Hello,

We sell round robot vacuums and need a pair of drive wheel modules, left and right, for new robots and as spares. You'd make 200,000 pairs a year for us under contract, and we aim to pay 9 dollars a pair. You have your own moulding and assembly, with the usual partners for stamping, die casting, sintering, machining, heading, gear cutting and electronics.

The robot weighs 2.2 kg and puts 10 N on each driven wheel. On its 14.4 V pack (12 to 16.8 V) it should run at 0.33 m/s, climb a 15 mm sill, and count its travel in steps of 1.2 mm or finer. Each wheel must drop at least 24 mm when the floor falls away, and take a 50 N knock from below. We want 1,000 driving hours among dust and hair. The wheel should come off for cleaning without opening the drive. A pair may weigh 350 g.

The chassis is fixed. For the left module, measure from the wheel's axis, fully up, and one tyre face: x along the well, y up, z away from the tyre. The right side is its mirror image.

- Wheel: 70 mm across, 15 wide.
- Room, the lead aside: x -43 to 82, z -52 to 34, and 42 above the axis. With the wheel up, fixed parts stay 3 mm off the floor.
- Three 5 mm posts take 2.6 mm screws from below. They end at (55, -13.5, 25.3), (31.8, -25.5, -37) and (65.5, -13.5, -43).
- Our extension spring pulls 14 N toward -x at about (65, 20, 11).
- Our main board has a five-way ZH connector, 1.5 mm pitch: motor on 1 and 5, sensor supply 2, ground 3, pulses 4. The board switches the motor and cuts it on overcurrent.

## Design

**What the wheel has to do**

At 0.33 m/s a 70 mm wheel turns at 90 rpm. The hard moment is the sill. To lift 10 N over a 15 mm edge, the wheel needs 10 N × √(35² − 20²) mm = 0.29 N m. The knock of 50 N goes into the suspension, not the gears. A jammed wheel loads the gears most, until the robot's board cuts the current.

**A swing arm, because the spring pulls sideways**

The wheel could slide straight up and down. But the robot's spring pulls along the floor, so a slide would need a bell crank as well, and its guides would stand open to hair. An arm turns that pull into wheel load directly.

The pivot goes low and far from the wheel, at (59.5, -20.7). The spring then has a 41 mm lever and gives 14 × 41 = 0.57 N m, against 10 × 59.5 = 0.60 N m from the floor. The two nearly balance. A pivot level with the axle would leave a lever of 20 mm and half that moment, and the wheel would sit hard on its stop. The pivot lies 63 mm from the axle, and 25 degrees of swing drop the wheel by 27 mm.

**The motor goes beside the tyre**

The motor with its encoder is 39 mm long. On the far side of a gearbox that ends near z 16, it would reach z 55, and the well stops at 34. So it points back past the tyre, at the other end of the arm. Its axis is 53.7 mm from the axle, which leaves 2.7 mm between the tread and its 32 mm sleeve. The arm itself becomes the gearbox and spans that distance.

**Motor and gear train**

The price decides for a brushed 365 motor wound for 15 V; a brushless one would add a driver on each side. It turns at 6,000 rpm under load at 15 V, or about 5,700 at 14.4 V.

A worm would give the ratio in one stage. At some 40% efficiency, though, the sill would take 15 mN m from a motor that stalls at about 24. Spur gears at about 70% take 8.6. Four spur stages, 15:42, 18:39, 11:34 and 11:28, give 47.7 to 1 and fill the length of the arm without idlers. A first stage of 13:44 would fit the same centres, but at 57.7 to 1 the robot would fall to about 0.3 m/s on a nearly flat pack. The wheel turns at 119 rpm on 14.4 V, and stall torque is 0.029 × 47.7 × 0.7 = 0.97 N m. The 29 mN m is high: 1.2 A at stall and 12.4 V of back-EMF at 6,000 rpm make about 24. The gears keep 29, to be safe.

The wheels lie on two levels and overlap, with at least 0.8 mm between them. The modules grow from 0.4 to 0.8 toward the axle. On a full pack a jam gives 1.09 N m, or 97 N on the last teeth. Over 6.9 mm of face at module 0.8 that is 18 MPa, and about twice as much at the root.

At this volume the compound gears are moulded complete. Acetal and unfilled nylon alternate, so that no like pair rubs. Only the 15-tooth pinion is brass, hobbed and pressed on the motor. Its teeth are straight, so gear A needs no unscrewing mould.

**Bearings for 1,000 hours**

The compound gears turn, greased, on hardened needle rollers of 2 and 3 mm, bought to ISO 3096. They are pressed into the housing, and blind sockets in the cover steady them.

The axle runs in two oiled bronze bushes. The large one, 8 × 12 × 6, reaches down into the hub, so the floor load acts only 7.3 mm beyond its middle. From that load it carries about 15 N, which is 0.3 MPa over 8 × 6 mm. The small one sits in the cover. Gear C's wheel passes 3.35 mm from the axle's centre line, so the axle necks down to 5 mm there and ends in a 3 mm journal.

**A wheel that comes off from outside**

The output gear is moulded over a knurled collar on the axle. At the other end a 6 mm square drives the hub, and one M3 screw holds it. The wheel comes off while the gearbox stays shut.

The hub is ABS, and the TPE tyre is moulded over it and keyed into notches in both edges of the rim. Thirty-six holes run through the tyre under its lugs and soften them. A skirt on the housing reaches 3 mm into the rim, with 1.3 mm of gap, to keep hair from the axle.

**Casings**

Housing, cover and bracket weigh about 34 g a module in plastic. In die-cast aluminium with the same walls they would add some 50 g a module and take the pair to about 390 g, over the limit. So all three are injection moulded, with walls mostly 1.5 to 1.8 mm thick and draft along each pull. The housing and bracket are ABS. The cover is polycarbonate, which creeps less, since it holds the far ends of the axle and the three gear pins.

**Two stops and a long pivot**

The arm has an eye 25.5 mm long, drilled 3.1 mm after moulding. On its 3 mm steel pin it can rock only 0.2 degrees each way.

When the wheel is up, a heel along the eye meets a ledge in the bracket, 7.85 mm from the pivot. A 50 N knock puts 50 × 59.5 / 7.85 = 380 N there, on about 35 mm², or 11 MPa. A brace leads the moment from the inner cheek to the rear screw. When the wheel is down, the motor end rests on two ribs.

**Counting and wiring**

An eight-pole magnet on the motor's rear shaft passes one Hall latch on the board; the latch isn't in the model yet. Four pulses a turn × 47.7 make 191 for each wheel turn, or 1.15 mm a pulse. A sensor at the wheel would need a far finer magnet. The round board is soldered straight onto the motor's tags. One flat five-way lead plugs into it and carries motor and sensor together; it carries 0.21 A at work and 1.34 A at stall on a full pack.

**Order of assembly and service**

1. Build up the motor with pinion, board and magnet.
2. Press the large bush and the pins into the housing.
3. Push in the motor and drive its two screws from the gear side.
4. Pass the axle through its bush, then fit the wheel and its screw.
5. Fit gears B, C and A. A's wheel lies over B's, and C's over the output gear.
6. Press the small bush into the cover, then close it with six screws.
7. Lay the bracket round the eye and press in the pivot pin.
8. Plug in the lead.

In the robot, a module comes out with three screws, the spring and one plug.

**Check against the brief**

- Speed: met at 14.4 V, with up to 0.44 m/s, which the board has to hold to 0.33 by its switching; to be tested on a nearly flat pack. Against the 0.3 m/s of a 13:44 first stage, 15:42 gives 0.3 × 57.7 / 47.7 = 0.36 m/s there, or about 0.35 as the motor slows under its higher load; so close to 0.33, it is to be measured at 12 V.
- Sill of 15 mm: missed toward +x, where the edge strikes the bracket before the tyre unless a castor lifts it; to be tested toward -x. The stall torque is about twice the need even at 12 V, but a wheel climbing alone would need a friction coefficient of 1.4, and the bracket hangs only 4.6 mm above the floor. If the buyer's robot climbs toward +x, the bracket's front must become a ramp, to be worked out; if the tyre slips, it needs deeper lugs and smaller holes under them.
- Travel count: met, 1.15 mm of the 1.2 allowed.
- Wheel drop: met, 27 mm where 24 are asked. The spring shortens by some 18 mm on the way, so grip at full drop is to be tested, and worked out first from the spring's rate, which the buyer has yet to give.
- Knock of 50 N: missed at one corner, the rest to be tested. The bracket is estimated at just under the yield of ABS, and one corner of the brace passes it and may take a tiny set. The brace must be thicker than its 1.6 mm and that corner rounded; the sizes have to be worked out. At 100 N the bracket would yield locally unless the well backs the arm.
- 1,000 hours, dust and hair: to be tested, the motor's brushes above all. The gearbox has no gasket; if dust gets in, its seam needs one, and if the brushes wear out early, a longer-lived motor must take this one's place.
- Wheel off without opening the drive: met, one screw, once the module is out of the robot.
- Mass: met, an estimated 290 g a pair against 350.
- Room: met. Over the whole swing the module takes x -38.5 to 74 and z -47.6 to 29.9, and it stays 35 mm above the axis at most with the wheel up. The well gives x -43 to 82, z -52 to 34 and 42 mm above.
- Floor clearance: 4.6 mm while the tyre is round, with 3 required; to be tested under load, since the bracket is estimated to touch the floor at about 50 N. That is the knock itself; if the test confirms it, the bracket's bottom must rise or the tyre get smaller holes, by an amount to be worked out then.
- Wheel size, posts, spring and connector: met as given, with a 70 × 15 mm tyre, sockets at the three posts' ends, a hook at (64.6, 20.3) from z 10.5 up, and a five-way ZH plug.
- 200,000 pairs a year: to be tested in a pilot run; each moulding has its own tool.
- Price: not costed; quotes have to show whether 9 dollars a pair can be reached. The brushed motor, moulded gears, single sensor and stock pins and bushes serve it.

There is no torque limiter. In a jam the last gears rely on the robot's board to cut the current, and the nylon one has little margin when it is damp. The buyer must still tell us at what current and how soon the board cuts; if that is too late, the last gears need wider teeth.

**Too weak and low at the bracket**

The model that follows still has the thin brace and the low bracket front. The brace holds up its release, and so does the front until the buyer says which way the robot climbs.

design.py (build123d, millimetres) builds the pieces and their assembly, and ends with product, the parts list, where each made piece names the folder of its shop programs. Its other words: bodies: what moves as one, the first standing still; joins: how the copies of a body hold; joints: a tree, each at 0 in the pose drawn; stops: copies that meet at the end of a range; couples: gears, screws, belts and cables; cables: drawn only; order: each copy with the way it comes from, and how far; show: about six seconds of the product at work; stands: false if it is held, hung or bolted down; mounted: what a wall, door or bench holds; part_of: the larger machine; yearly: how many are made in a year; spec: the ratings, loads, sizes and flows of such a product; drives: what moves each axis. Part 1 of 2:

FILE: design.py
"""Left and right drive wheel modules of a robot vacuum.

A module's coordinates: origin on the axle in the tyre's inner face, x toward the motor, y toward the spring hook,
z toward the cover. The left hand is drawn; the right one is its mirror image in y.
"""
import functools
from math import acos, atan, atan2, cos, degrees, hypot, pi, radians, sin, sqrt, tan
from typing import NamedTuple

from build123d import *


def polar(radius, angle, start=(0, 0)):
    return start[0] + radius * cos(radians(angle)), start[1] + radius * sin(radians(angle))


def lean(height, angle=1):
    """How far a drafted wall moves over its height."""
    return height * tan(radians(angle))


LEFT, RIGHT = 1, -1
DRAFT = 1
FINE_DRAFT = 0.6  # bores and the tread
LEAD_IN = 0.3
CORNER = 0.5  # inside corners of mouldings
SEAT_GRIP = 3  # the length of a moulded press seat that has no draft


# ---- Gear train, 47.7 : 1
class Teeth(NamedTuple):
    count: int
    module: float
    shift: float
    topping: float = 0  # taken off the tip, in modules

    @property
    def pitch_r(self):
        return self.count * self.module / 2

    @property
    def tip_r(self):
        return self.pitch_r + self.module * (1 + self.shift - self.topping)

    @property
    def root_r(self):
        return self.pitch_r - self.module * (1.25 - self.shift)


PRESSURE_ANGLE = 20
THINNING, ROOT_ROUND = 0.1, 0.3  # in modules: off each tooth for backlash, and the radius at its root
# The first stage has fine spur teeth in place of helical ones, so that gear A leaves a straight mould complete
PINION, A_WHEEL = Teeth(15, 0.4, 0.3), Teeth(42, 0.4, -0.3)
# Both gears of the later stages are shifted outward for thick roots; a jammed wheel on a full pack puts 38 MPa on the last
A_PINION, B_WHEEL = Teeth(18, 0.5, 0.43, 0.03), Teeth(39, 0.5, 0.1, 0.03)
B_PINION, C_WHEEL = Teeth(11, 0.7, 0.4, 0.1), Teeth(34, 0.7, 0.3, 0.08)
C_PINION, OUTPUT = Teeth(11, 0.8, 0.4, 0.1), Teeth(28, 0.8, 0.3, 0.07)
MESHES = [(OUTPUT, C_PINION), (C_WHEEL, B_PINION), (B_WHEEL, A_PINION), (A_WHEEL, PINION)]
CENTRES, BEARINGS = [16.1, 16.2, 14.5, 11.4], [26, -24.5, 11, -26]  # from each shaft to the next, starting at the axle
SHAFTS = [(0, 0)]
for distance, bearing in zip(CENTRES, BEARINGS):
    SHAFTS.append(polar(distance, bearing, SHAFTS[-1]))
AXLE, GEAR_C, GEAR_B, GEAR_A, MOTOR = SHAFTS

GEAR_SEAT, C_SEAT = 4.5, 2.9  # the tops of the pin bosses of A and B, and of C; these gears' own heights count from there
A_LEVELS = (0, 4.3, 7.1, 9.7)  # pinion from, wheel from, wheel to, hub to
B_LEVELS = (0.2, 3.4, 10.4, 10.7)  # wheel from, pinion from, pinion to, hub to
C_LEVELS = (0, 7.9, 12, 12.3)  # pinion from, wheel from, wheel to, hub to
OUTPUT_LEVELS = (2.8, 3.1, 10)  # hub from, wheel from, wheel to, in the module's own heights
GEAR_WEB, GEAR_RIM, A_RIM, GEAR_HUB_WALL = 1.6, 1.6, 1.2, 1.4  # gear A's fine teeth need less rim
GEAR_PLAY = 0.1
OUTPUT_HUB_D, OUTPUT_FACE_D, OUTPUT_WEB, OUTPUT_RIM = 13, 11.4, 2.2, 2
PINION_Z, PINION_L, PINION_BORE = 8.3, 4.5, 2.28
PIN_D, PIN_L = 2, 15.8  # ISO 3096 needle roller, gears A and B
BIG_PIN_D, BIG_PIN_L = 3, 19.8  # ISO 3096 needle roller, gear C
PIN_TOP, PIN_GRIP, PIN_SLIP, PIN_BOSS_WALL = 17.6, 0.03, 0.12, 1.5
PIN_ROOM = 0.3  # over each pin in the cover's socket; the rollers' length is h13, so none is longer than drawn
GEAR_PINS = [(GEAR_A, PIN_D, PIN_L, GEAR_SEAT), (GEAR_B, PIN_D, PIN_L, GEAR_SEAT), (GEAR_C, BIG_PIN_D, BIG_PIN_L, C_SEAT)]

# ---- Wheel
TYRE_R, TYRE_W, LUGS = 35, 15, 36
VALLEY_R = 32.6
LUG_FLANK = [(34.2, 1.6), (34.3, 0.95), (TYRE_R, 0.85)]  # radius, half width: shoulder, foot and crest of the rib
CELL = [(30, 1.1), (31.7, 2.15), (33.2, 1.1)]  # radius, half width of the hexagonal hole
RIM_IN_R, RIM_R = 25.5, 28
NOTCHES, NOTCH_ANGLE, NOTCH_DEPTH = [26, 154, 206, 334], 23, 1.5  # the tyre keys into both edges of the rim
HUB_WEB, HUB_BOSS_D, HUB_BOSS_TOP = 2, 12, -4.9
HUB_RIBS, HUB_RIB, HUB_RIB_TOP = 6, 1.2, -8
HUB_DISH_R, HUB_DISH = (7, 23), 0.5
AXLE_D, AXLE_END_D, JOURNAL_PLAY = 8, 3, 0.04
AXLE_FOOT, AXLE_STEP, AXLE_TOP, AXLE_NECK_D = -11.1, 13.45, 17.2, 5
SQUARE, SQUARE_TOP, SQUARE_GRIP = 6, HUB_BOSS_TOP + 0.3, 0.04  # drives the hub
COLLAR_D, COLLAR_Z = 9, (3.9, 8.9)  # knurled, inside the output gear
HUB_SCREW_D, HUB_SCREW_PITCH, HUB_SCREW_L, HUB_SCREW_HEAD, HUB_SCREW_SEAT = 3, 0.5, 6, (5.6, 2.4), -12.6  # ISO 7045
HUB_SCREW_CLEAR, HUB_SCREW_POCKET, AXLE_TAP, AXLE_DRILL = 3.4, 6.2, 6, 7.5  # the last two are depths
BUSH_D, BUSH_L, BUSH_GRIP = 12, 6, 0.08
BUSH_Z = OUTPUT_LEVELS[0] - BUSH_L
END_BUSH_D, END_BUSH_L, END_BUSH_Z = 6, 4, 13.7
END_BUSH_GRIP = 0.01  # light, as the oiled bush is sold oversize and sits in polycarbonate; the core pin is tuned to IT7

# ---- Housing and cover
UNDERSIDE, FLOOR, SEAM = 0.8, 2.5, 12.5
WALL = 1.6
AXLE_LOBE, C_LOBE, B_LOBE, A_LOBE, MOTOR_LOBE, SCREW_LOBE = 15.3, 14.9, 13.6, 11.3, 15.8, 3.3
MOTOR_END_R = MOTOR_LOBE + lean(SEAM - UNDERSIDE)  # at the parting, where the motor end is widest
SCREWS = [(-5.7, -15.4), (18, -11.2), (32, 14.9), (-7.2, 14.3), (45.9, -11.6), (63, 4.7)]  # four in ears, two inside the motor end
OUTLINE = [  # centre, radius, and the radius of the hollow that leads to the next (None: a straight flank)
    (AXLE, AXLE_LOBE, 1.5), (SCREWS[0], SCREW_LOBE, 1.5), (AXLE, AXLE_LOBE, 2), (SCREWS[1], SCREW_LOBE, 1),
    (GEAR_B, B_LOBE, 3.5), (MOTOR, MOTOR_LOBE, 3), (GEAR_A, A_LOBE, 2.5), (SCREWS[2], SCREW_LOBE, 1.2),
    (GEAR_C, C_LOBE, 2.5), (AXLE, AXLE_LOBE, 1.5), (SCREWS[3], SCREW_LOBE, 1.5)]
GEAR_ROOM = [(AXLE, AXLE_LOBE - WALL, 11), (GEAR_B, B_LOBE - WALL, 5), (MOTOR, MOTOR_LOBE - WALL, 3 + WALL),
             (GEAR_A, A_LOBE - WALL, 15), (GEAR_C, C_LOBE - WALL, 4)]
GUARD_R = 24.2
SKIRT_Z, SKIRT_WALL = -3, 1.3
EJECTOR_R, EJECTOR_ANGLES, EJECTOR_D, EJECTOR_DEPTH = 20, (90, 184, 300), 4, 0.15
SLEEVE_Z = -13
BUSH_LIP, BUSH_LIP_D = 1.1, 8.8
SCREW_D, SCREW_L, SCREW_HEAD_D, SCREW_HEAD_H = 2.3, 8, 4.4, 1.9
SCREW_PILOT, PILOT_DEPTH, SCREW_CLEAR, SCREW_POCKET, SCREW_BOSS_D = 1.9, 8, 2.5, 4.6, 5
SCREW_SEAT = 13.7
FLANGE_TOP, COLLAR_TOP, LOW_TOP, HIGH_TOP, BOSS_TOP = 14, 15.6, 16, 17, 19
COVER_WALL, COVER_ROUND, BOSS_BLEND = 1.5, 0.6, 0.4
LOW_DOME = [(AXLE, AXLE_LOBE - WALL, 1), (GEAR_C, C_LOBE - 0.1, 3), (GEAR_B, B_LOBE - WALL, 4), (MOTOR, MOTOR_LOBE, 0.8),
            (GEAR_A, A_LOBE - 1.8, 8), (GEAR_C, C_LOBE - 0.8, 3)]
DOME_SHOULDER = [(-6, 10), (4, 10), (4, 14.5), (-6, 14.2)]  # carries the low dome out to the edge, from the upper rear screw to gear C
HIGH_DOME = [(GEAR_C, C_LOBE, 10), (GEAR_B, 8, 12)]
COVER_ROOM = [(AXLE, 12.2, 2.5), (GEAR_C, 13.2, 4.5), (GEAR_B, 10.5, 5), (MOTOR, 12.9, None), (GEAR_A, 8, 10), (GEAR_C, 12.4, 4)]
AXLE_BOSS_D = 8.7
LIPS = [(AXLE, AXLE_LOBE, 105, 290), (GEAR_B, B_LOBE, 250, 300), (MOTOR, MOTOR_LOBE, 260, 375), (MOTOR, MOTOR_LOBE, 58, 100)]
LIP_T, LIP_H, LIP_PLAY = 1.1, 1.2, 0.12

HOOK_POST, HOOK_POST_R = (64.6, 20.3), 2.4
HOOK_ARM = [(54.5, 11), (66.6, 6)]  # where the arm's flanks leave the motor end
HOOK_POCKET = [(59.2, 14.9), (65.1, 11.2), (65.2, 17.2), (61.8, 18.6)]
HOOK_FINGER = [(64.6, 18.6), (70.6, 19.2), (72.2, 20.6), (72.2, 23.6), (70.5, 23.6), (70.2, 21.9), (64.6, 22)]
HOOK_Z = (6.5, 10.5, 13)  # arm from, finger from, finger to
HOOK_POCKET_DEPTH, HOOK_PAD = 2.4, 0.45
HOOK_EJECTOR, HOOK_EJECTOR_D = (63.1, 15.3), 3

# ---- Swing
PIVOT = (59.5, -20.7)
SWING = 25  # 27 mm of wheel travel
EYE_R = 3.4
EYE_BORE, EYE_PILOT = 3.1, 2.9  # drilled straight through the moulded pilot, so that the arm runs square on its pin
HEEL_ANGLE, HEEL_FACE = 25, (6.6, 8.9)  # the upper stop: a face in line with the pivot, between these radii
HEEL_BACK = [(67.2, -15.3), (64.3, -12.5)]  # a strut from the heel's tip into the motor end
EYE_FLANKS, EYE_WEB = (225, -35), 8.5  # where the rear web and the heel leave the eye, and the web's length
EYE_CORES, EYE_CORE_D = [(56, -18.9), (62.6, -17.2)], 2.2
PIVOT_HEAD_D, PIVOT_HEAD_H, PIVOT_HEAD_Z, PIVOT_BOSS_D = 4.2, 1, 23.2, 6
PIVOT_D, PIVOT_L, PIVOT_NECK_D, PIVOT_NECK_L, NECK_GRIP = 3, 42, 3.3, 5.7, 0.04
NECK_FREE = 1.2  # the neck is gripped only below this depth, clear of the outer screw's groove
PIVOT_PROFILE = [(0, -PIVOT_L), (PIVOT_D / 2 - 0.35, -PIVOT_L), (PIVOT_D / 2, 0.7 - PIVOT_L), (PIVOT_D / 2, -PIVOT_NECK_L - 0.4),
                 (PIVOT_NECK_D / 2, -PIVOT_NECK_L), (PIVOT_NECK_D / 2, 0), (PIVOT_HEAD_D / 2, 0),
                 (PIVOT_HEAD_D / 2, PIVOT_HEAD_H - 0.25), (PIVOT_HEAD_D / 2 - 0.25, PIVOT_HEAD_H), (0, PIVOT_HEAD_H)]

# ---- Bracket; its depths run along -y
RIM_DEPTH, BAND_DEPTH, KNUCKLE_DEPTH, NOSE_DEPTH, BOTTOM_DEPTH = 15, 16.3, 21.8, 26.5, 30.4
BRACKET_WALL, BRACKET_FLANGE = 1.8, 0.9
PIN_FACE, FRONT_X, INNER_Z = 23.5, 69.6, -42
PRONG_X, PRONG_WALL_X, PRONG_Z, FLOOR_X, SIDE_X, LAND_Z = 24, 27.5, -28, 35.3, 40.7, 22.6
PLAN = [(PRONG_X, INNER_Z), (66, INNER_Z), (FRONT_X, -38), (FRONT_X, 20), (62.7, PIN_FACE), (57.5, PIN_FACE), (PRONG_X, 29.7)]
SIDE_SLOPE, NOSE_SLOPE = 9, 6  # how far the outer side and the nose have drawn in at the bottom
# Place and depth of each boss's top. The two ears stand clear of the pivot, the motor and the encoder
MOUNTS = [((55, 25.3), 11), ((31.8, -37), 23), ((65.5, -43), 11)]
EARS = [at for at, top in MOUNTS if top < RIM_DEPTH]
MOUNT_D, MOUNT_HOLE, MOUNT_POCKET, MOUNT_SOCKET_H, MOUNT_SEAT = 8.6, 2.9, 5, 2.5, 2  # for the host's 2.6 screws
CHEEK_RADII, PAD_R = (3.5, 4.8), 4.3  # the outer cheek passes the cover
CHEEK_T, CHEEK_FLARE, CHEEK_GAP, CHEEK_PLAY = 3.2, 12, 0.25, 0.06
STOP_RIB, STOP_RIB_X, STOP_RIBS, PUNCH_HOLE = 1.4, (-4.5, 3), (-11, 10.5), 4  # the lower stop, about the dropped motor end
KEEL_X, KEEL_DEPTH = 59, 25.3  # the rib that ties the cheeks to both side walls
BRACE, BRACE_T, BRACE_DEPTH = [(55.3, -15), (34.5, -34.5)], 1.6, 21.2  # leads the stop's moment from the inner cheek to the rear screw
LEDGE_X = 66  # the ledge under the heel runs along the front wall from cheek to cheek
CHEEKS = [(SEAM + CHEEK_GAP, SEAM + CHEEK_GAP + CHEEK_T), (SLEEVE_Z - CHEEK_GAP - CHEEK_T, SLEEVE_Z - CHEEK_GAP)]
DROPPED_MOTOR = polar(hypot(MOTOR[0] - PIVOT[0], MOTOR[1] - PIVOT[1]), degrees(atan2(MOTOR[1] - PIVOT[1], MOTOR[0] - PIVOT[0])) + SWING, PIVOT)

# ---- Motor (365 frame) and encoder
MOTOR_D, MOTOR_L, MOTOR_CAP, MOTOR_CAP_D = 27.7, 32.6, 2, 27.3
MOTOR_BOSS_D, MOTOR_BOSS_H, REAR_BOSS_D = 10, 2, 7
MOTOR_SHAFT_D, MOTOR_SHAFT_L, REAR_SHAFT_L = 2.3, 12, 6.6
MOTOR_HOLES, MOTOR_SCREW_D, MOTOR_SCREW_L, MOTOR_PLAY = 16, 2.5, 4, 0.15
MOTOR_SCREW_SEAT, MOTOR_SCREW_RECESS = 2.2, 5.6  # leaves 2.6 of thread in the motor
TAG_R, TAG_SIZE, TAG_SLOT = 10.5, (0.4, 2, 3), (1, 2.2)
LEAD_ANGLE = -12  # the way the socket faces
MOTOR_ANGLE = LEAD_ANGLE + 90
MOTOR_SCREWS = [polar(side * MOTOR_HOLES / 2, MOTOR_ANGLE, MOTOR) for side in (1, -1)]
BOARD_Z = UNDERSIDE - MOTOR_L
BOARD_R, BOARD_T, BOARD_HOLE, BOARD_TAB, BOARD_TAB_W = 13.3, 1.2, 7.4, 18, 13
MAGNET_D, MAGNET_T, MAGNET_HUB_D, MAGNET_HUB_H, MAGNET_GAP, MAGNET_GRIP = 17, 2.5, 5.5, 1, 1.9, 0.04
MAGNET_KEY = (8, 1)  # diameter and thickness of the hub's collar inside the magnet
HALL_R = 6.6
WAYS, WAY_PITCH, WIRE_D = 5, 1.5, 1.1  # JST ZH, whose contacts take 1.1 over the insulation; the webs between the wires are left off
PLUG_W, PLUG_L, PLUG_T, PLUG_NOSE = 9, 5.4, 3.2, (8.3, 3.6, 2.4)
SOCKET_X, SOCKET_SIZE, PLUG_GRIP = 12, (6, 10.5, 3.7), 0.04

# ---- How the pair lies
POSE = {LEFT: Location((-23.3, -33.2, 44.9), (-8.1, -4.5, 6.8)), RIGHT: Location((-20.9, 36.2, 46.8), (12.6, 0, -11.9))}
WHEEL_ANGLE = -92.6
LEAD = {  # points of the flat lead after its socket: place, heading, and the way its width lies
    LEFT: [((80, -8.5, -27), (0.35, -0.15, 1), (0.25, 1, 0)), ((81.5, -10.3, 2), (0, 0, 1), (0.35, 1, 0)),
           ((74.5, -7.5, 19), (-0.75, 0.25, 0.6), (0.3, 1, 0)), ((57.8, -0.9, 23), (-1, 0.25, 0), (0.25, 1, 0))],
    RIGHT: [((83.5, -4, -28), (0.5, 0.3, 1), (0, 1, 0)), ((81, 2.5, -12), (-0.6, 0.55, 0.7), (0.65, 0.7, 0)),
            ((66.5, 15, -3), (-0.72, 0.62, 0.25), (0.63, 0.77, 0)), ((53.4, 28.8, 1), (-0.77, 0.64, 0), (0.64, 0.77, 0))]}

BASE = (Align.CENTER, Align.CENTER, Align.MIN)


# ---- Shared features
def lobed(lobes, grow=0):
    """An outline of round lobes, taken anticlockwise, and the hollows between them."""
    leave, hollow, arrive = [], [], []
    for (a, ra, blend), (b, rb, _) in zip(lobes, lobes[1:] + lobes[:1]):
        span, way = hypot(b[0] - a[0], b[1] - a[1]), degrees(atan2(b[1] - a[1], b[0] - a[0]))
        if blend:
            out = way - degrees(acos((span ** 2 + (ra + blend) ** 2 - (rb + blend) ** 2) / (2 * span * (ra + blend))))
            centre = polar(ra + blend, out, a)
            into = degrees(atan2(centre[1] - b[1], centre[0] - b[0]))
        else:
            out = into = way - degrees(acos((ra - rb) / span))
        leave.append(out), hollow.append(blend), arrive.append(into)
    with BuildSketch() as outline:
        with BuildLine():
            for k, (centre, radius, _) in enumerate(lobes):
                after, start = lobes[(k + 1) % len(lobes)], arrive[k - 1]
                CenterArc(centre, radius + grow, start, (leave[k] - start) % 360)
                ends = polar(radius + grow, leave[k], centre), polar(after[1] + grow, arrive[k], after[0])
                RadiusArc(*ends, hollow[k] - grow) if hollow[k] else Line(*ends)
        make_face()
    return outline.sketch


def polygon(points, radius=0):
    with BuildSketch() as outline:
        with BuildLine():
            Polyline(*points, close=True)
        make_face()
        if radius:
            fillet(outline.vertices(), radius)
    return outline.sketch


def sector(centre, inner, outer, start, end):
    with BuildSketch() as outline:
        with BuildLine():
            for radius in (inner, outer):
                CenterArc(centre, radius, start, end - start)
            for angle in (start, end):
                Line(polar(inner, angle, centre), polar(outer, angle, centre))
        make_face()
    return outline.sketch


def drafted(sketch, start, end, draft=DRAFT, plane=Plane.XY):
    """The sketch at height start, drawn to height end; it narrows by the draft on its way."""
    way = plane.z_dir * (end - start)
    prism = Solid.extrude(plane.offset(start) * sketch.face(), way)
    walls = [face for face in prism.faces() if abs(face.normal_at().dot(plane.z_dir)) < 0.5]
    return prism.draft(walls, Plane(plane.offset(start).origin, z_dir=way), draft) if draft else prism


def post(at, diameter, start, end, draft=DRAFT, plane=Plane.XY):
    """A round boss or core pin of that diameter at height start; it narrows by the draft toward end."""
    height = abs(end - start)
    foot = Plane(plane.from_local_coords((*at, start)), z_dir=plane.z_dir * (1 if end > start else -1))
    if not draft:
        return Solid.make_cylinder(diameter / 2, height, foot)
    return Solid.make_cone(diameter / 2, diameter / 2 - lean(height, draft), height, foot)


def mouth(at, diameter, z, way, plane=Plane.XY):
    """The lead-in of a hole that starts at height z and runs that way."""
    return post(at, diameter + 2 * LEAD_IN, z, z + way * 1.5 * LEAD_IN, 45, plane)


def seat(at, diameter, floor, top):
    """A press seat, open at the top: parallel where it grips, drafted above that, with a lead-in."""
    grip = min(floor + SEAT_GRIP, top)
    relief = [post(at, diameter, grip, top, -FINE_DRAFT)] if top > grip else []
    return [post(at, diameter, floor, grip, 0), *relief, mouth(at, diameter + 2 * lean(top - grip, FINE_DRAFT), top, -1)]


def rounded(solid, z, radius=CORNER):
    """The solid with the edges of its face at height z rounded."""
    return solid.fillet(radius, solid.edges().filter_by(Plane.XY).filter_by_position(Axis.Z, z - 0.01, z + 0.01))


def ring(inner, outer, start, end):
    """A groove or wall between two radii, from height start, with draft on both sides."""
    slope = lean(abs(end - start))
    with BuildPart() as groove:
        with BuildSketch(Plane.XZ):
            Polygon((inner, start), (outer, start), (outer - slope, end), (inner + slope, end), align=None)
        revolve(axis=Axis.Z)
    return groove.solid()


def toothed(teeth):
    """Involute teeth; the first points along +x."""
    pressure = radians(PRESSURE_ANGLE)
    base_r = teeth.pitch_r * cos(pressure)
    half = (pi / 2 + 2 * teeth.shift * tan(pressure) - THINNING) / teeth.count + tan(pressure) - pressure
    blend = ROOT_ROUND * teeth.module
    first, last = (sqrt(max(r / base_r, 1) ** 2 - 1) for r in (teeth.root_r + blend, teeth.tip_r))
    rolls = [first + (last - first) * k / 5 for k in range(6)]
    flank = [(base_r * hypot(1, roll), degrees(half - roll + atan(roll))) for roll in rolls]
    foot, step = flank[0][1], 360 / teeth.count
    toe = foot + degrees(blend / teeth.root_r)
    with BuildLine() as tooth:
        for side in (-1, 1):
            Spline(*[polar(r, side * a) for r, a in flank])
            if base_r > teeth.root_r + blend:
                Line(polar(teeth.root_r + blend, side * foot), polar(base_r, side * foot))
            RadiusArc(polar(teeth.root_r + blend, side * foot), polar(teeth.root_r, side * toe), side * 1.1 * blend)
        CenterArc((0, 0), teeth.tip_r, -flank[-1][1], 2 * flank[-1][1])
        CenterArc((0, 0), teeth.root_r, toe, step - 2 * toe)
    return Face(Wire([edge.rotate(Axis.Z, k * step) for k in range(teeth.count) for edge in tooth.edges()]))


def gear(teeth, start, end):
    """A rim of teeth between two heights."""
    return Solid.extrude(Plane.XY.offset(start) * toothed(teeth), (0, 0, end - start))


def coring(teeth, start, end, under, over, web=GEAR_WEB, rim=GEAR_RIM):
    """The two grooves that leave a wheel a web in its middle; under and over are their inner radii."""
    depth = (end - start - web) / 2
    return [rounded(ring(inner, teeth.root_r - rim, face, floor), floor) for inner, face, floor in ((under, start, start + depth), (over, end, end - depth))]


def running_bore(at, diameter, start, end):
    """A parallel bore from a core pin without draft, with a lead-in at each end."""
    return [post(at, diameter, start, end, 0), mouth(at, diameter, start, 1), mouth(at, diameter, end, -1)]


def mirrored(left):
    with BuildPart() as right:
        add(mirror(left, Plane.XZ, mode=Mode.PRIVATE))
    return right.part


# ---- Housing
def hook_arm():
    with BuildSketch() as outline:
        with BuildLine():
            flank, front = polar(HOOK_POST_R, 143, HOOK_POST), polar(HOOK_POST_R, -2, HOOK_POST)
            Polyline(flank, *HOOK_ARM, front)
            ThreePointArc(front, polar(HOOK_POST_R, 70, HOOK_POST), flank)
        make_face()
    return outline.sketch


def hook_core():
    """The hook's post is cored out from below"""
    return post(HOOK_POST, HOOK_POST_R, HOOK_Z[0], HOOK_Z[1] + 0.8)


def eye_outline():
    """The eye, the web that braces it from behind, and the heel in front; all three run into the motor end."""
    rear, front = (polar(EYE_R, angle, PIVOT) for angle in EYE_FLANKS)
    with BuildSketch() as outline:
        with BuildLine():
            Polyline(front, *[polar(radius, HEEL_ANGLE, PIVOT) for radius in HEEL_FACE], *HEEL_BACK, polar(EYE_WEB, EYE_FLANKS[0] - 90, rear), rear)
            ThreePointArc(rear, polar(EYE_R, 270, PIVOT), front)
        make_face()
        fillet(outline.vertices().sort_by(Axis.X)[-2:], 0.4)
    return outline.sketch


@functools.cache
def housing_moulding():
    arm_from, finger_from, finger_to = HOOK_Z
    with BuildPart() as housing:
        add(drafted(lobed(OUTLINE, MOTOR_END_R - MOTOR_LOBE), UNDERSIDE, SEAM))
        # guard disc, with the skirt that reaches into the hub
        add(rounded(post(AXLE, 2 * GUARD_R, UNDERSIDE, FLOOR), FLOOR))
        guard = housing.faces().filter_by(Plane.XY).filter_by_position(Axis.Z, FLOOR - 0.01, FLOOR + 0.01)
        fillet([edge for edge in guard.edges() if hypot(edge.center().X, edge.center().Y) < GUARD_R - CORNER - 0.05], CORNER)
        add(ring(GUARD_R - SKIRT_WALL, GUARD_R, UNDERSIDE, SKIRT_Z))
        add([post(polar(EJECTOR_R, angle), EJECTOR_D, FLOOR, FLOOR - EJECTOR_DEPTH) for angle in EJECTOR_ANGLES], mode=Mode.SUBTRACT)
        # motor sleeve
        add(post(MOTOR, 2 * MOTOR_END_R, UNDERSIDE, SLEEVE_Z))
        # pivot eye and its heel
        add([drafted(eye_outline(), UNDERSIDE, end) for end in (SEAM, SLEEVE_Z)])
        add([post(at, EYE_CORE_D, face, floor, FINE_DRAFT) for at in EYE_CORES for face, floor in ((SEAM, FLOOR), (SLEEVE_Z, UNDERSIDE - 0.5))], mode=Mode.SUBTRACT)
        for face, way in ((SEAM, -1), (SLEEVE_Z, 1)):
            add([post(PIVOT, EYE_PILOT, face, UNDERSIDE, FINE_DRAFT), mouth(PIVOT, EYE_BORE, face, way)], mode=Mode.SUBTRACT)
        # spring hook; the pad under its arm leans the other way, for the mould's lower half
        add(drafted(hook_arm(), arm_from, finger_from))
        add(post(MOTOR, 2 * (MOTOR_END_R + HOOK_PAD), arm_from, UNDERSIDE) & drafted(hook_arm(), arm_from, UNDERSIDE))
        add(drafted(polygon(HOOK_POCKET, 0.4), finger_from, finger_from - HOOK_POCKET_DEPTH), mode=Mode.SUBTRACT)
        add(post(HOOK_EJECTOR, HOOK_EJECTOR_D, finger_from - HOOK_POCKET_DEPTH, finger_from - HOOK_POCKET_DEPTH - EJECTOR_DEPTH), mode=Mode.SUBTRACT)
        add(post(HOOK_POST, 2 * (HOOK_POST_R - 0.1), finger_from, finger_to))
        add(drafted(polygon(HOOK_FINGER, 0.7), finger_from, finger_to))
        top = housing.faces().filter_by(Plane.XY).sort_by(Axis.Z)[-1]
        chamfer(top.edges(), 0.4)
        add(hook_core(), mode=Mode.SUBTRACT)
        # gear room and motor seat
        add(rounded(drafted(lobed(GEAR_ROOM), SEAM, FLOOR), FLOOR), mode=Mode.SUBTRACT)
        sleeve_bore = MOTOR_D + 0.2 + 2 * lean(UNDERSIDE - SLEEVE_Z, FINE_DRAFT)
        add([post(MOTOR, sleeve_bore, SLEEVE_Z, UNDERSIDE, FINE_DRAFT), mouth(MOTOR, sleeve_bore, SLEEVE_Z, 1)], mode=Mode.SUBTRACT)
        add([post(MOTOR, MOTOR_BOSS_D + MOTOR_PLAY, UNDERSIDE, FLOOR, 0), mouth(MOTOR, MOTOR_BOSS_D + MOTOR_PLAY, UNDERSIDE, 1)], mode=Mode.SUBTRACT)
        with BuildSketch(Plane.XY.offset(MOTOR_SCREW_SEAT)):
            with Locations(MOTOR):
                SlotCenterToCenter(MOTOR_HOLES, MOTOR_SCREW_RECESS, rotation=MOTOR_ANGLE)
        extrude(amount=FLOOR - MOTOR_SCREW_SEAT, mode=Mode.SUBTRACT)
        add([post(at, MOTOR_SCREW_D + 0.3, UNDERSIDE, FLOOR, 0) for at in MOTOR_SCREWS], mode=Mode.SUBTRACT)
        # screw bosses inside the motor end, each tied to the wall
        for at in SCREWS[4:]:
            with BuildSketch(mode=Mode.PRIVATE) as boss:
                with Locations(Location(at, degrees(atan2(at[1] - MOTOR[1], at[0] - MOTOR[0])))):
                    Circle(SCREW_BOSS_D / 2 + lean(SEAM - FLOOR))
                    reach = MOTOR_LOBE - WALL / 2 - hypot(at[0] - MOTOR[0], at[1] - MOTOR[1])
                    Rectangle(reach, SCREW_BOSS_D - 0.6, align=(Align.MIN, Align.CENTER))
            add(drafted(boss.sketch, FLOOR, SEAM))
        for at in SCREWS:
            add([post(at, SCREW_PILOT, SEAM, SEAM - PILOT_DEPTH, FINE_DRAFT), mouth(at, SCREW_PILOT, SEAM, -1)], mode=Mode.SUBTRACT)
        # seat of the axle's bush
        add(post(AXLE, BUSH_D + 2 * (WALL + 0.1), UNDERSIDE, BUSH_Z - BUSH_LIP))
        add([*seat(AXLE, BUSH_D - BUSH_GRIP, BUSH_Z, FLOOR), post(AXLE, BUSH_LIP_D, BUSH_Z, BUSH_Z - BUSH_LIP, 0)], mode=Mode.SUBTRACT)
        # seats of the gear pins
        for at, pin, length, top in GEAR_PINS:
            foot = PIN_TOP - length
            add(post(at, pin + 2 * PIN_BOSS_WALL, FLOOR, top))
            if foot < UNDERSIDE:
                add(post(at, pin + 2 * PIN_BOSS_WALL, UNDERSIDE, foot - 1.2))
            add(seat(at, pin - PIN_GRIP, foot, top), mode=Mode.SUBTRACT)
    return housing.part


@functools.cache
def make_left_housing():
    with BuildPart() as housing:
        add(housing_moulding())
        add(post(PIVOT, EYE_BORE, SLEEVE_Z, SEAM, 0), mode=Mode.SUBTRACT)
    return housing.part


def make_right_housing():
    return mirrored(make_left_housing())


# ---- Cover
def dome(lobes, top):
    return rounded(drafted(lobed(lobes, -lean(FLANGE_TOP - SEAM)), FLANGE_TOP, top), top, COVER_ROUND)


def cap(at, diameter, level):
    """A closed boss over a shaft, blended into the dome at that level."""
    top, foot = diameter / 2, diameter / 2 + lean(BOSS_TOP - level)
    with BuildPart() as boss:
        with BuildSketch(Plane.XZ):
            with BuildLine():
                Polyline((foot + BOSS_BLEND, level), (foot + BOSS_BLEND, level - 0.5), (0, level - 0.5), (0, BOSS_TOP), (top, BOSS_TOP), (foot, level + BOSS_BLEND))
                RadiusArc((foot, level + BOSS_BLEND), (foot + BOSS_BLEND, level), -1.1 * BOSS_BLEND)
            make_face()
        revolve(axis=Axis.Z)
    return Pos(at) * rounded(boss.solid(), BOSS_TOP, COVER_ROUND)


@functools.cache
def make_left_cover():
    with BuildPart() as cover:
        add(drafted(lobed(OUTLINE), SEAM, FLANGE_TOP))
        add([dome(LOW_DOME, LOW_TOP), dome(HIGH_DOME, HIGH_TOP), rounded(drafted(polygon(DOME_SHOULDER), FLANGE_TOP, LOW_TOP), LOW_TOP, COVER_ROUND)])
        add([post(at, 2 * (SCREW_LOBE - lean(FLANGE_TOP - SEAM)), FLANGE_TOP, COLLAR_TOP) for at in SCREWS[:4]])
        add([cap(AXLE, AXLE_BOSS_D, LOW_TOP), *[cap(at, pin + 2 * PIN_BOSS_WALL, LOW_TOP if at == GEAR_A else HIGH_TOP) for at, pin, *_ in GEAR_PINS]])
        # the room over the gears
        pads = [post(at, 2 * SCREW_LOBE, LOW_TOP, SEAM) for at in SCREWS]
        low, high = LOW_TOP - COVER_WALL, HIGH_TOP - COVER_WALL
        add(rounded(drafted(lobed(COVER_ROOM), SEAM, low), low).cut(*pads), mode=Mode.SUBTRACT)
        add(rounded(drafted(lobed(HIGH_DOME, -COVER_WALL), SEAM, high), high), mode=Mode.SUBTRACT)
        for centre, lobe, start, end in LIPS:
            outer = lobe - WALL - LIP_PLAY
            add(drafted(sector(centre, outer - LIP_T, outer, start, end), SEAM, SEAM - LIP_H))
        # blind sockets for the pins and the bush
        for at, pin, *_ in GEAR_PINS:
            ceiling = low if at == GEAR_A else high
            add([post(at, pin + PIN_SLIP, ceiling, PIN_TOP + PIN_ROOM, 0), mouth(at, pin + PIN_SLIP, ceiling, 1)], mode=Mode.SUBTRACT)
        add([post(AXLE, END_BUSH_D - END_BUSH_GRIP, SEAM, END_BUSH_Z + END_BUSH_L, 0), mouth(AXLE, END_BUSH_D, low, 1)], mode=Mode.SUBTRACT)
        with BuildSketch(Plane.XY.offset(SEAM)):  # the seat opens toward gear C, which passes close by
            with Locations(Location((0, 0), BEARINGS[0])):
                Rectangle(END_BUSH_D, END_BUSH_D / 2, align=(Align.MIN, Align.CENTER))
        extrude(amount=high - SEAM, mode=Mode.SUBTRACT)
        for at in SCREWS:
            add([post(at, SCREW_CLEAR, SEAM, SCREW_SEAT, 0), post(at, SCREW_POCKET, SCREW_SEAT, HIGH_TOP, -FINE_DRAFT)], mode=Mode.SUBTRACT)
    return cover.part


def make_right_cover():
    return mirrored(make_left_cover())


# ---- Bracket
def inset(points, amounts):
    """A polygon, taken anticlockwise, with each side moved in by its amount."""
    sides = []
    for a, b, amount in zip(points, points[1:] + points[:1], amounts):
        span = hypot(b[0] - a[0], b[1] - a[1])
        nx, ny = (a[1] - b[1]) / span, (b[0] - a[0]) / span
        sides.append((nx, ny, nx * a[0] + ny * a[1] + amount))
    return [((c * f - b * g) / (a * f - b * e), (a * g - c * e) / (a * f - b * e)) for (a, b, c), (e, f, g) in zip(sides[-1:] + sides, sides)]


def tub(wall=0):
    """The bracket's outer body or, given its wall, the room inside, which is open at the top and to the rear."""
    side_from, nose_from = KNUCKLE_DEPTH - 0.4 * wall, NOSE_DEPTH - 0.55 * wall
    with BuildPart() as body:
        for depth in (RIM_DEPTH - wall, side_from, nose_from, BOTTOM_DEPTH - wall):
            draft = lean(depth - BAND_DEPTH)
            side = SIDE_SLOPE * max(depth - side_from, 0) / (BOTTOM_DEPTH - KNUCKLE_DEPTH)
            nose = NOSE_SLOPE * max(depth - nose_from, 0) / (BOTTOM_DEPTH - NOSE_DEPTH)
            steps = [wall + draft + step for step in (0, 0.75 * nose, nose, side, side, side)]
            with BuildSketch(Plane.XZ.offset(depth)):
                Polygon(*inset(PLAN, [*steps, draft - 3 * wall]), align=None)
        loft(ruled=True)
    return body.part


def block(x0, x1, z0, z1, start, end, draft=DRAFT):
    """A drafted rib or cut of the bracket, from depth start to depth end."""
    return drafted(polygon([(x0, z0), (x1, z0), (x1, z1), (x0, z1)]), start, end, draft, Plane.XZ)


def cheek(z0, z1, radius, flare=CHEEK_FLARE):
    """A lug round the pivot that stands on the bracket's floor and runs into its front wall; z0 and z1 are its faces at the pivot's level."""
    foot, top = BOTTOM_DEPTH + 1, -PIVOT[1] - radius
    spread = lean(foot + PIVOT[1])
    with BuildPart() as lug:
        with BuildSketch(Plane.XY.offset(z0 - 1)):
            with BuildLine():
                rear, crown = polar(radius, 180 - flare, PIVOT), polar(radius, 90, PIVOT)
                Polyline(rear, (rear[0] - lean(foot + rear[1], flare), -foot), (FRONT_X, -foot), (FRONT_X, -top), crown)
                RadiusArc(crown, rear, -radius)
            make_face()
        extrude(amount=z1 - z0 + 2, dir=(0, 0, 1))
        add(block(SIDE_X, FRONT_X + 1, z0 - spread, z1 + spread, foot, top - 1), mode=Mode.INTERSECT)
    return lug.part


def ledge():
    """The upper stop. Its top slopes like the heel's face, and follows that face's draft."""
    heel = polygon([PIVOT, polar(2 * HEEL_FACE[1], HEEL_ANGLE, PIVOT), (PIVOT[0], 0)])
    with BuildPart() as stop:
        add(block(LEDGE_X, FRONT_X, CHEEKS[1][1] - 1, CHEEKS[0][0] + 1, RIM_DEPTH, BOTTOM_DEPTH, -FINE_DRAFT))
        add([drafted(heel, UNDERSIDE, end) for end in (SEAM + 2, SLEEVE_Z - 2)], mode=Mode.SUBTRACT)
    return stop.part


def prong_cut():
    """The inner wall ends short of the floor's tip."""
    return block(PRONG_X - 5, PRONG_WALL_X, INNER_Z - 5, PRONG_Z - 1, BOTTOM_DEPTH - BRACKET_WALL, RIM_DEPTH - 1, -DRAFT)


def pivot_bores(beyond=1):
    """The pivot's bore from the outer side, and from the inner side the hole through which a punch drives the pin out."""
    neck, bore, entry = PIVOT_NECK_D - NECK_GRIP, PIVOT_D + CHEEK_PLAY, PIVOT_NECK_D + 0.2
    grip, gap = PIVOT_HEAD_Z - NECK_FREE, CHEEKS[0][1] + 0.8
    outer = [post(PIVOT, PIVOT_HEAD_D + 0.2, PIN_FACE + beyond, PIVOT_HEAD_Z, 0), post(PIVOT, entry, PIVOT_HEAD_Z, grip, 0),
             post(PIVOT, entry, grip, grip - 0.5, 20), post(PIVOT, neck, grip, gap, 0), post(PIVOT, bore, gap, CHEEKS[0][0] - 1, 0)]
    inner = [post(PIVOT, PUNCH_HOLE, INNER_Z - beyond, CHEEKS[1][0] - 1, 0), post(PIVOT, bore, CHEEKS[1][0] - 1, CHEEKS[1][1] + 1, 0)]
    return outer, inner


@functools.cache
def make_left_bracket():
    floor = BOTTOM_DEPTH - BRACKET_WALL
    with BuildPart() as bracket:
        add(tub())
        with BuildSketch(Plane.XZ.offset(RIM_DEPTH)):
            Polygon(*inset(PLAN, [-BRACKET_FLANGE] * 6 + [0]), align=None)
            with Locations(EARS):
                Circle(MOUNT_D / 2 + 0.3)
        extrude(amount=BAND_DEPTH - RIM_DEPTH)
        add(tub(BRACKET_WALL), mode=Mode.SUBTRACT)
        # the rear is cut back for the wheel and the arm
        add(block(0, FLOOR_X, PRONG_Z, 40, BOTTOM_DEPTH + 1, RIM_DEPTH - 1), mode=Mode.SUBTRACT)
        add(block(0, SIDE_X, LAND_Z, 40, BOTTOM_DEPTH + 1, RIM_DEPTH - 1), mode=Mode.SUBTRACT)
        add(prong_cut(), mode=Mode.SUBTRACT)
        # screw bosses, the cheeks, the pad that grips the pin, the keel, the brace and the two stops
        inside = [post(at, MOUNT_D, top, BOTTOM_DEPTH + 1, -DRAFT, Plane.XZ) for at, top in MOUNTS]
        inside += [cheek(*faces, radius) for faces, radius in zip(CHEEKS, CHEEK_RADII)]
        pad = cheek(PIVOT_HEAD_Z - PIVOT_NECK_L, PIVOT_HEAD_Z, PAD_R, DRAFT)
        inside += [pad - block(PIVOT[0] + PAD_R, FRONT_X + 1, 0, PIN_FACE + 1, BOTTOM_DEPTH + 2, 0, -DRAFT), ledge()]
        (x, z), top = MOUNTS[1]
        inside.append(block(x - STOP_RIB / 2, x + STOP_RIB / 2, z, PRONG_Z - 2, top + 0.5, floor + 1, -DRAFT))
        inside.append(block(KEEL_X - STOP_RIB / 2, KEEL_X + STOP_RIB / 2, INNER_Z, PIN_FACE, KEEL_DEPTH, floor + 1, -DRAFT))
        across = degrees(atan2(BRACE[1][1] - BRACE[0][1], BRACE[1][0] - BRACE[0][0])) + 90
        brace = polygon([polar(side * BRACE_T / 2, across, BRACE[end]) for side, end in ((-1, 0), (-1, 1), (1, 1), (1, 0))])
        inside.append(drafted(brace, BRACE_DEPTH, floor + 1, -FINE_DRAFT, Plane.XZ))
        for z in STOP_RIBS:  # each rises by the draft of the housing above it
            rib, (start, end) = (z - STOP_RIB / 2, z + STOP_RIB / 2), (DROPPED_MOTOR[0] + x for x in STOP_RIB_X)
            top = MOTOR_END_R - DROPPED_MOTOR[1] - lean(abs(z - UNDERSIDE) - STOP_RIB / 2)
            inside.append(block(start, KEEL_X, *rib, top, floor + 1, -DRAFT) - block(end, FRONT_X, z - 2, z + 2, KEEL_DEPTH, top - 1, -DRAFT))
        within = tub(BRACKET_WALL / 2) + [post(at, 2 * MOUNT_D, 0, (RIM_DEPTH + BAND_DEPTH) / 2, 0, Plane.XZ) for at in EARS]
        add([solid for feature in inside for solid in (feature & within).solids()])
        add(post(PIVOT, PIVOT_BOSS_D, PIVOT_HEAD_Z, PIVOT_HEAD_Z - PIVOT_NECK_L + 1, 0))  # closes the pin's seat where the side slopes away
        for at, top in MOUNTS:  # a socket for the host's boss, the screw's hole, and a pocket for its head
            head = top + MOUNT_SOCKET_H + MOUNT_SEAT
            add([post(at, MOUNT_POCKET + 0.2, top, top + MOUNT_SOCKET_H, DRAFT, Plane.XZ), post(at, MOUNT_HOLE, top, head, 0, Plane.XZ),
                 post(at, MOUNT_POCKET, head, BOTTOM_DEPTH + 1, -FINE_DRAFT, Plane.XZ)], mode=Mode.SUBTRACT)
        for bores in pivot_bores():
            add(bores, mode=Mode.SUBTRACT)
    return bracket.part


def make_right_bracket():
    return mirrored(make_left_bracket())


def make_pivot_pin():
    """Its origin lies under the head; the neck is knurled."""
    with BuildPart() as pin:
        with BuildSketch(Plane.XZ):
            Polygon(*PIVOT_PROFILE, align=None)
        revolve(axis=Axis.Z)
    return pin.part


# ---- Wheel
def rim_body():
    """The hub's outside: a drum, widest in the middle."""
    middle, crown = -TYRE_W / 2, RIM_R + lean(TYRE_W / 2)
    with BuildPart() as drum:
        with BuildSketch(Plane.XZ):
            Polygon((0, 0), (RIM_R, 0), (crown, middle), (RIM_R, -TYRE_W), (0, -TYRE_W), align=None)
        revolve(axis=Axis.Z)
    return drum.part


@functools.cache
def make_hub():
    web = HUB_DISH + HUB_WEB - TYRE_W
    with BuildPart() as hub:
        add(rim_body())
        add(rounded(post(AXLE, 2 * RIM_IN_R, 0, web), web, 2 * CORNER), mode=Mode.SUBTRACT)
        add(ring(*HUB_DISH_R, -TYRE_W, HUB_DISH - TYRE_W), mode=Mode.SUBTRACT)
        add(rim_keys(), mode=Mode.SUBTRACT)
        add(post(AXLE, HUB_BOSS_D, HUB_BOSS_TOP, web, -DRAFT))
        fillet(hub.edges().filter_by(GeomType.CIRCLE).filter_by_position(Axis.Z, web - 0.01, web + 0.01).sort_by(SortBy.RADIUS)[0], 2 * CORNER)
        inner, outer = HUB_BOSS_D / 2 - 1, RIM_IN_R + 1
        rib = drafted(polygon([(inner, -HUB_RIB / 2), (outer, -HUB_RIB / 2), (outer, HUB_RIB / 2), (inner, HUB_RIB / 2)]), web, HUB_RIB_TOP, FINE_DRAFT)
        with PolarLocations(0, HUB_RIBS):
            add(rib)
        # the square socket grips the axle without play; the screw clamps its floor
        with BuildSketch(mode=Mode.PRIVATE) as square:
            RectangleRounded(SQUARE - SQUARE_GRIP, SQUARE - SQUARE_GRIP, 0.4)
        grip = AXLE_FOOT + SEAT_GRIP
        add([drafted(square.sketch, AXLE_FOOT, grip, 0), drafted(square.sketch, grip, HUB_BOSS_TOP, -FINE_DRAFT)], mode=Mode.SUBTRACT)
        chamfer(hub.faces().filter_by(Plane.XY).filter_by_position(Axis.Z, HUB_BOSS_TOP - 0.01, HUB_BOSS_TOP + 0.01)[0].inner_wires()[0].edges(), LEAD_IN)
        add([post(AXLE, HUB_SCREW_CLEAR, AXLE_FOOT, HUB_SCREW_SEAT, 0), post(AXLE, HUB_SCREW_POCKET, HUB_SCREW_SEAT, -TYRE_W, -DRAFT)], mode=Mode.SUBTRACT)
    return hub.part


def rim_keys():
    """Notches in both edges of the rim, which the tyre fills."""
    keys = []
    for angle in NOTCHES:
        outline = sector(AXLE, RIM_IN_R - lean(NOTCH_DEPTH), RIM_R + 0.5, angle - NOTCH_ANGLE / 2, angle + NOTCH_ANGLE / 2)
        keys += [drafted(outline, 0, -NOTCH_DEPTH, 0), drafted(outline, -TYRE_W, NOTCH_DEPTH - TYRE_W, 0)]
    return keys


def tread(grow):
    """The tyre's outline and one of its holes, with the rubber grown by that much."""
    lug = [polar(VALLEY_R, -180 / LUGS), *[(r, -w) for r, w in LUG_FLANK], *LUG_FLANK[::-1]]
    turned = lambda p, k: polar(hypot(*p), degrees(atan2(p[1], p[0])) + k * 360 / LUGS)
    outline, cell = [turned(p, k) for k in range(LUGS) for p in lug], [*[(r, -w) for r, w in CELL], *CELL[::-1]]
    return inset(outline, [-grow] * len(outline)), inset(cell, [grow] * len(cell))


@functools.cache
def make_tyre():
    draft = lean(TYRE_W / 2, FINE_DRAFT)
    levels = [(0, -draft), (-TYRE_W / 2, 0), (-TYRE_W, -draft)]
    with BuildPart() as hole:
        for z, grow in levels:
            with BuildSketch(Plane.XY.offset(z)):
                Polygon(*tread(grow)[1], align=None)
        loft(ruled=True)
    with BuildPart() as tyre:
        for z, grow in levels:
            with BuildSketch(Plane.XY.offset(z)):
                Polygon(*tread(grow)[0], align=None)
        loft(ruled=True)
        with PolarLocations(0, LUGS):
            add(hole.part, mode=Mode.SUBTRACT)
        add(rim_body().cut(*rim_keys()), mode=Mode.SUBTRACT)
    return tyre.part


def axle_blank():
    """The turned axle: the journals of both bushes, and between them the collar that the output gear is moulded over."""
    journal, end, neck, collar = (AXLE_D - JOURNAL_PLAY) / 2, (AXLE_END_D - JOURNAL_PLAY) / 2, AXLE_NECK_D / 2, COLLAR_D / 2
    with BuildPart() as blank:
        with BuildSketch(Plane.XZ):
            Polygon((0, AXLE_FOOT), (journal - LEAD_IN, AXLE_FOOT), (journal, AXLE_FOOT + LEAD_IN), (journal, COLLAR_Z[0]),
                    (collar, COLLAR_Z[0]), (collar, COLLAR_Z[1]), (neck, COLLAR_Z[1]), (neck, AXLE_STEP), (end, AXLE_STEP),
                    (end, AXLE_TOP - LEAD_IN), (end - LEAD_IN, AXLE_TOP), (0, AXLE_TOP), align=None)
        revolve(axis=Axis.Z)
    return blank.part


def make_axle():
    """The knurled collar takes the torque from the output gear, and the square passes it to the hub, whose screw goes into the foot."""
    with BuildPart() as axle:
        add(axle_blank())
        with BuildSketch(Plane.XY.offset(AXLE_FOOT)):
            Circle(AXLE_D)
            Rectangle(SQUARE, SQUARE, mode=Mode.SUBTRACT)
        extrude(amount=SQUARE_TOP - AXLE_FOOT, mode=Mode.SUBTRACT)
        add([post(AXLE, HUB_SCREW_D, AXLE_FOOT, AXLE_FOOT + AXLE_TAP, 0), post(AXLE, HUB_SCREW_D - HUB_SCREW_PITCH, AXLE_FOOT, AXLE_FOOT + AXLE_DRILL, 0)], mode=Mode.SUBTRACT)
    return axle.part


# ---- Gears
def make_output_gear():
    """It is moulded over the axle's knurled collar and closes over both of its ends; its hub runs on the bush and keeps the wheel in."""
    foot, start, end = OUTPUT_LEVELS
    hub_r = OUTPUT_HUB_D / 2
    with BuildPart() as wheel:
        add([gear(OUTPUT, start, end), post(AXLE, OUTPUT_FACE_D, start, foot)])
        add(coring(OUTPUT, start, end, hub_r, hub_r, OUTPUT_WEB, OUTPUT_RIM), mode=Mode.SUBTRACT)
        add(axle_blank(), mode=Mode.SUBTRACT)
    return wheel.part


def pinion_under_wheel(pinion, wheel, levels, pin, rim=GEAR_RIM):
    start, step, end, top = levels
    hub_r = (pin + GEAR_PLAY) / 2 + GEAR_HUB_WALL
    with BuildPart() as compound:
        add([gear(pinion, start, step), gear(wheel, step, end)])
        add(coring(wheel, step, end, pinion.tip_r + 0.2, hub_r + 0.3, rim=rim), mode=Mode.SUBTRACT)
        add(post(AXLE, 2 * hub_r, end, top))
        add(running_bore(AXLE, pin + GEAR_PLAY, 0, top), mode=Mode.SUBTRACT)
    return compound.part


def make_gear_a():
    return pinion_under_wheel(A_PINION, A_WHEEL, A_LEVELS, PIN_D, A_RIM)


def make_gear_c():
    return pinion_under_wheel(C_PINION, C_WHEEL, C_LEVELS, BIG_PIN_D)


def make_gear_b():
    start, step, end, top = B_LEVELS
    hub_r = (PIN_D + GEAR_PLAY) / 2 + GEAR_HUB_WALL
    with BuildPart() as compound:
        add([gear(B_WHEEL, start, step), gear(B_PINION, step, end)])
        add(coring(B_WHEEL, start, step, hub_r + 0.3, B_PINION.tip_r + 0.2), mode=Mode.SUBTRACT)
        add([post(AXLE, 2 * hub_r, start, 0), post(AXLE, 2 * hub_r, end, top)])
        add(running_bore(AXLE, PIN_D + GEAR_PLAY, 0, top), mode=Mode.SUBTRACT)
    return compound.part


def make_pinion():
    with BuildPart() as pinion:
        add(gear(PINION, 0, PINION_L))
        add([post(AXLE, PINION_BORE, 0, PINION_L, 0), mouth(AXLE, PINION_BORE, 0, 1)], mode=Mode.SUBTRACT)
    return pinion.part


# ---- Encoder board; its parts stand on the face away from the motor
def make_encoder_board():
    with BuildPart() as board:
        with BuildSketch() as outline:
            Circle(BOARD_R)
            Rectangle(BOARD_TAB, BOARD_TAB_W, align=(Align.MIN, Align.CENTER))
            fillet(outline.vertices().filter_by(lambda v: abs(v.Y) > 1), 1)
            Circle(BOARD_HOLE / 2, mode=Mode.SUBTRACT)
            with Locations((0, TAG_R), (0, -TAG_R)):
                SlotOverall(TAG_SLOT[1], TAG_SLOT[0], mode=Mode.SUBTRACT)
        extrude(amount=BOARD_T)
    return board.part


# ---- Bought pieces
def motor_tags():
    with BuildPart() as tags:
        with BuildSketch(Plane.XY.offset(MOTOR_CAP - MOTOR_L)):
            with GridLocations(2 * TAG_R, 0, 2, 1):
                Rectangle(*TAG_SIZE[:2])
        extrude(amount=-MOTOR_CAP - TAG_SIZE[2])
    return tags.solids()


def make_motor():
    """Its front face lies on z = 0, the can below; screws and tags lie along x."""
    with BuildPart() as motor:
        add(post(AXLE, MOTOR_D, 0, MOTOR_CAP - MOTOR_L, 0))
        fillet(motor.faces().sort_by(Axis.Z)[-1].edges(), 0.9)
        add([post(AXLE, MOTOR_BOSS_D, 0, MOTOR_BOSS_H, 0), *motor_tags()])
        add([post((x, 0), MOTOR_SCREW_D, 0, -4, 0) for x in (-MOTOR_HOLES / 2, MOTOR_HOLES / 2)], mode=Mode.SUBTRACT)
        add(post(AXLE, MOTOR_SHAFT_D + 0.04, MOTOR_BOSS_H, -MOTOR_L, 0), mode=Mode.SUBTRACT)
    return motor.part


def make_motor_cap():
    """The motor's nylon end cap holds the brushes and their tags, and keeps the board's pads off the can."""
    with BuildPart() as end_cap:
        add([post(AXLE, MOTOR_CAP_D, MOTOR_CAP - MOTOR_L, -MOTOR_L, 0), post(AXLE, REAR_BOSS_D, -MOTOR_L, -MOTOR_L - MOTOR_BOSS_H, 0)])
        add([*motor_tags(), post(AXLE, MOTOR_SHAFT_D + 0.04, 0, -MOTOR_L - MOTOR_BOSS_H, 0)], mode=Mode.SUBTRACT)
    return end_cap.part

def make_motor_shaft():
    with BuildPart() as shaft:
        add(post(AXLE, MOTOR_SHAFT_D, -MOTOR_L - REAR_SHAFT_L, MOTOR_SHAFT_L, 0))
        chamfer(shaft.edges().filter_by(GeomType.CIRCLE), 0.2)
    return shaft.part


def make_magnet():
    with BuildPart() as magnet:
        add(sleeve(MAGNET_HUB_D, MAGNET_D, MAGNET_T))
        add(make_magnet_hub(), mode=Mode.SUBTRACT)
    return magnet.part


def make_magnet_hub():
    """The magnet comes moulded on this acetal hub, which takes the strain of the press fit."""
    key_d, key_t = MAGNET_KEY
    with BuildPart() as hub:
        add([post(AXLE, MAGNET_HUB_D, 0, MAGNET_T + MAGNET_HUB_H, 0), post(AXLE, key_d, (MAGNET_T - key_t) / 2, (MAGNET_T + key_t) / 2, 0)])
        add(post(AXLE, MOTOR_SHAFT_D - MAGNET_GRIP, 0, MAGNET_T + MAGNET_HUB_H, 0), mode=Mode.SUBTRACT)
    return hub.part


def make_socket():
    """It stands on z = 0 with its mouth toward +x."""
    deep, wide, high = SOCKET_SIZE
    with BuildPart() as socket:
        Box(deep, wide, high, align=(Align.MIN, Align.CENTER, Align.MIN))
        with Locations((deep, 0, high / 2)):
            Box(PLUG_NOSE[1], PLUG_NOSE[0] - PLUG_GRIP, PLUG_NOSE[2], align=(Align.MAX, Align.CENTER, Align.CENTER), mode=Mode.SUBTRACT)
            with Locations((0, 0, PLUG_NOSE[2] / 2)):
                Box(PLUG_NOSE[1], 1, 0.6, align=(Align.MAX, Align.CENTER, Align.CENTER), mode=Mode.SUBTRACT)
    return socket.part


def make_plug():
    """The wires enter at x = 0, and the nose points along +x; a rib on top keys it."""
    wide, long, thick = PLUG_NOSE
    with BuildPart() as plug:
        Box(PLUG_L - long, PLUG_W, PLUG_T, align=(Align.MIN, Align.CENTER, Align.CENTER))
        Box(PLUG_L, wide, thick, align=(Align.MIN, Align.CENTER, Align.CENTER))
        with Locations((0, 0, thick / 2)):
            Box(PLUG_L, 1, 0.6, align=(Align.MIN, Align.CENTER, Align.CENTER))
        with BuildSketch(Plane.YZ.offset(PLUG_L)):
            with GridLocations(WAY_PITCH, 0, WAYS, 1):
                Rectangle(0.7, 0.9)
        extrude(amount=-2.5, mode=Mode.SUBTRACT)
    return plug.part


def pan_screw(diameter, length, head_d, head_h, point):
    with BuildPart() as screw:
        with BuildSketch(Plane.XZ):
            with BuildLine():
                Polyline((head_d / 2, 0.5 * head_h), (head_d / 2, 0), (diameter / 2, 0), (diameter / 2, point[1] - length),
                         (point[0], -length), (0, -length), (0, head_h), (0.3 * head_d, head_h))
                TangentArc((0.3 * head_d, head_h), (head_d / 2, 0.5 * head_h), tangent=(1, -0.2))
            make_face()
        revolve(axis=Axis.Z)
        for plane in (Plane.XZ, Plane.YZ):
            with BuildSketch(plane):
                Polygon((-0.3 * head_d, head_h), (-0.4, 0.4), (0.4, 0.4), (0.3 * head_d, head_h), align=None)
            extrude(amount=0.3, both=True, mode=Mode.SUBTRACT)
    return screw.part


def make_cover_screw():
    return pan_screw(SCREW_D, SCREW_L, SCREW_HEAD_D, SCREW_HEAD_H, (0.25, 1.84))


def make_motor_screw():
    return pan_screw(MOTOR_SCREW_D, MOTOR_SCREW_L, 5, 2.1, (0.95, 0.3))


def make_hub_screw():
    return pan_screw(HUB_SCREW_D, HUB_SCREW_L, *HUB_SCREW_HEAD, (1.15, 0.36))


def sleeve(bore, outside, length, edge=0):
    with BuildPart() as tube:
        Cylinder(outside / 2, length, align=BASE)
        Cylinder(bore / 2, length, align=BASE, mode=Mode.SUBTRACT)
        if edge:
            chamfer(tube.edges().filter_by(GeomType.CIRCLE), edge)
    return tube.part


def make_bush():
    return sleeve(AXLE_D, BUSH_D, BUSH_L, 0.3)


def make_end_bush():
    return sleeve(AXLE_END_D, END_BUSH_D, END_BUSH_L, 0.2)


def needle_roller(diameter, length):
    with BuildPart() as pin:
        Cylinder(diameter / 2, length, align=BASE)
        chamfer(pin.edges().filter_by(GeomType.CIRCLE), 0.1 * diameter)
    return pin.part


def make_gear_pin():
    return needle_roller(PIN_D, PIN_L)


def make_big_gear_pin():
    return needle_roller(BIG_PIN_D, BIG_PIN_L)


# ---- Placing
def place(hand, at=AXLE, z=0, angle=0):
    return POSE[hand] * Location((at[0], hand * at[1], z), (0, 0, hand * angle))


def spot(hand, x, y, z):
    return list(place(hand, (x, y), z).position)


def heading(hand, x, y, z):
    return list((Vector(spot(hand, x, y, z)) - POSE[hand].position).normalized())


def on_board(hand, x=0, z=0):
    return place(hand, MOTOR, BOARD_Z, LEAD_ANGLE) * Location((0, 0, 0), (180, 0, 0)) * Location((x, 0, z))


def free_plug(hand):
    at, way, _ = LEAD[hand][-1]
    return place(hand, at[:2], at[2], degrees(atan2(way[1], way[0])))


ANGLES = [WHEEL_ANGLE]  # each gear stands with a gap toward the tooth that meets it
for (big, small), bearing in zip(MESHES, BEARINGS):
    ANGLES.append(bearing + 180 + (180 - (ANGLES[-1] - bearing) * big.count) / small.count)
_, C_ANGLE, B_ANGLE, A_ANGLE, PINION_ANGLE = ANGLES
PLUG_X = SOCKET_X + SOCKET_SIZE[0] + PLUG_L - PLUG_NOSE[1]
PLUG_Z = BOARD_T + SOCKET_SIZE[2] / 2
HANDS = (LEFT, RIGHT)

if __name__ == "__main__":
    hub, tyre, axle, hub_screw = make_hub(), make_tyre(), make_axle(), make_hub_screw()
    output_gear, gear_c, gear_b, gear_a, pinion = make_output_gear(), make_gear_c(), make_gear_b(), make_gear_a(), make_pinion()
    bush, end_bush, gear_pin, big_gear_pin, pivot_pin = make_bush(), make_end_bush(), make_gear_pin(), make_big_gear_pin(), make_pivot_pin()
    motor, motor_cap, motor_shaft = make_motor(), make_motor_cap(), make_motor_shaft()
    magnet, magnet_hub, board = make_magnet(), make_magnet_hub(), make_encoder_board()
    socket, plug, cover_screw, motor_screw = make_socket(), make_plug(), make_cover_screw(), make_motor_screw()
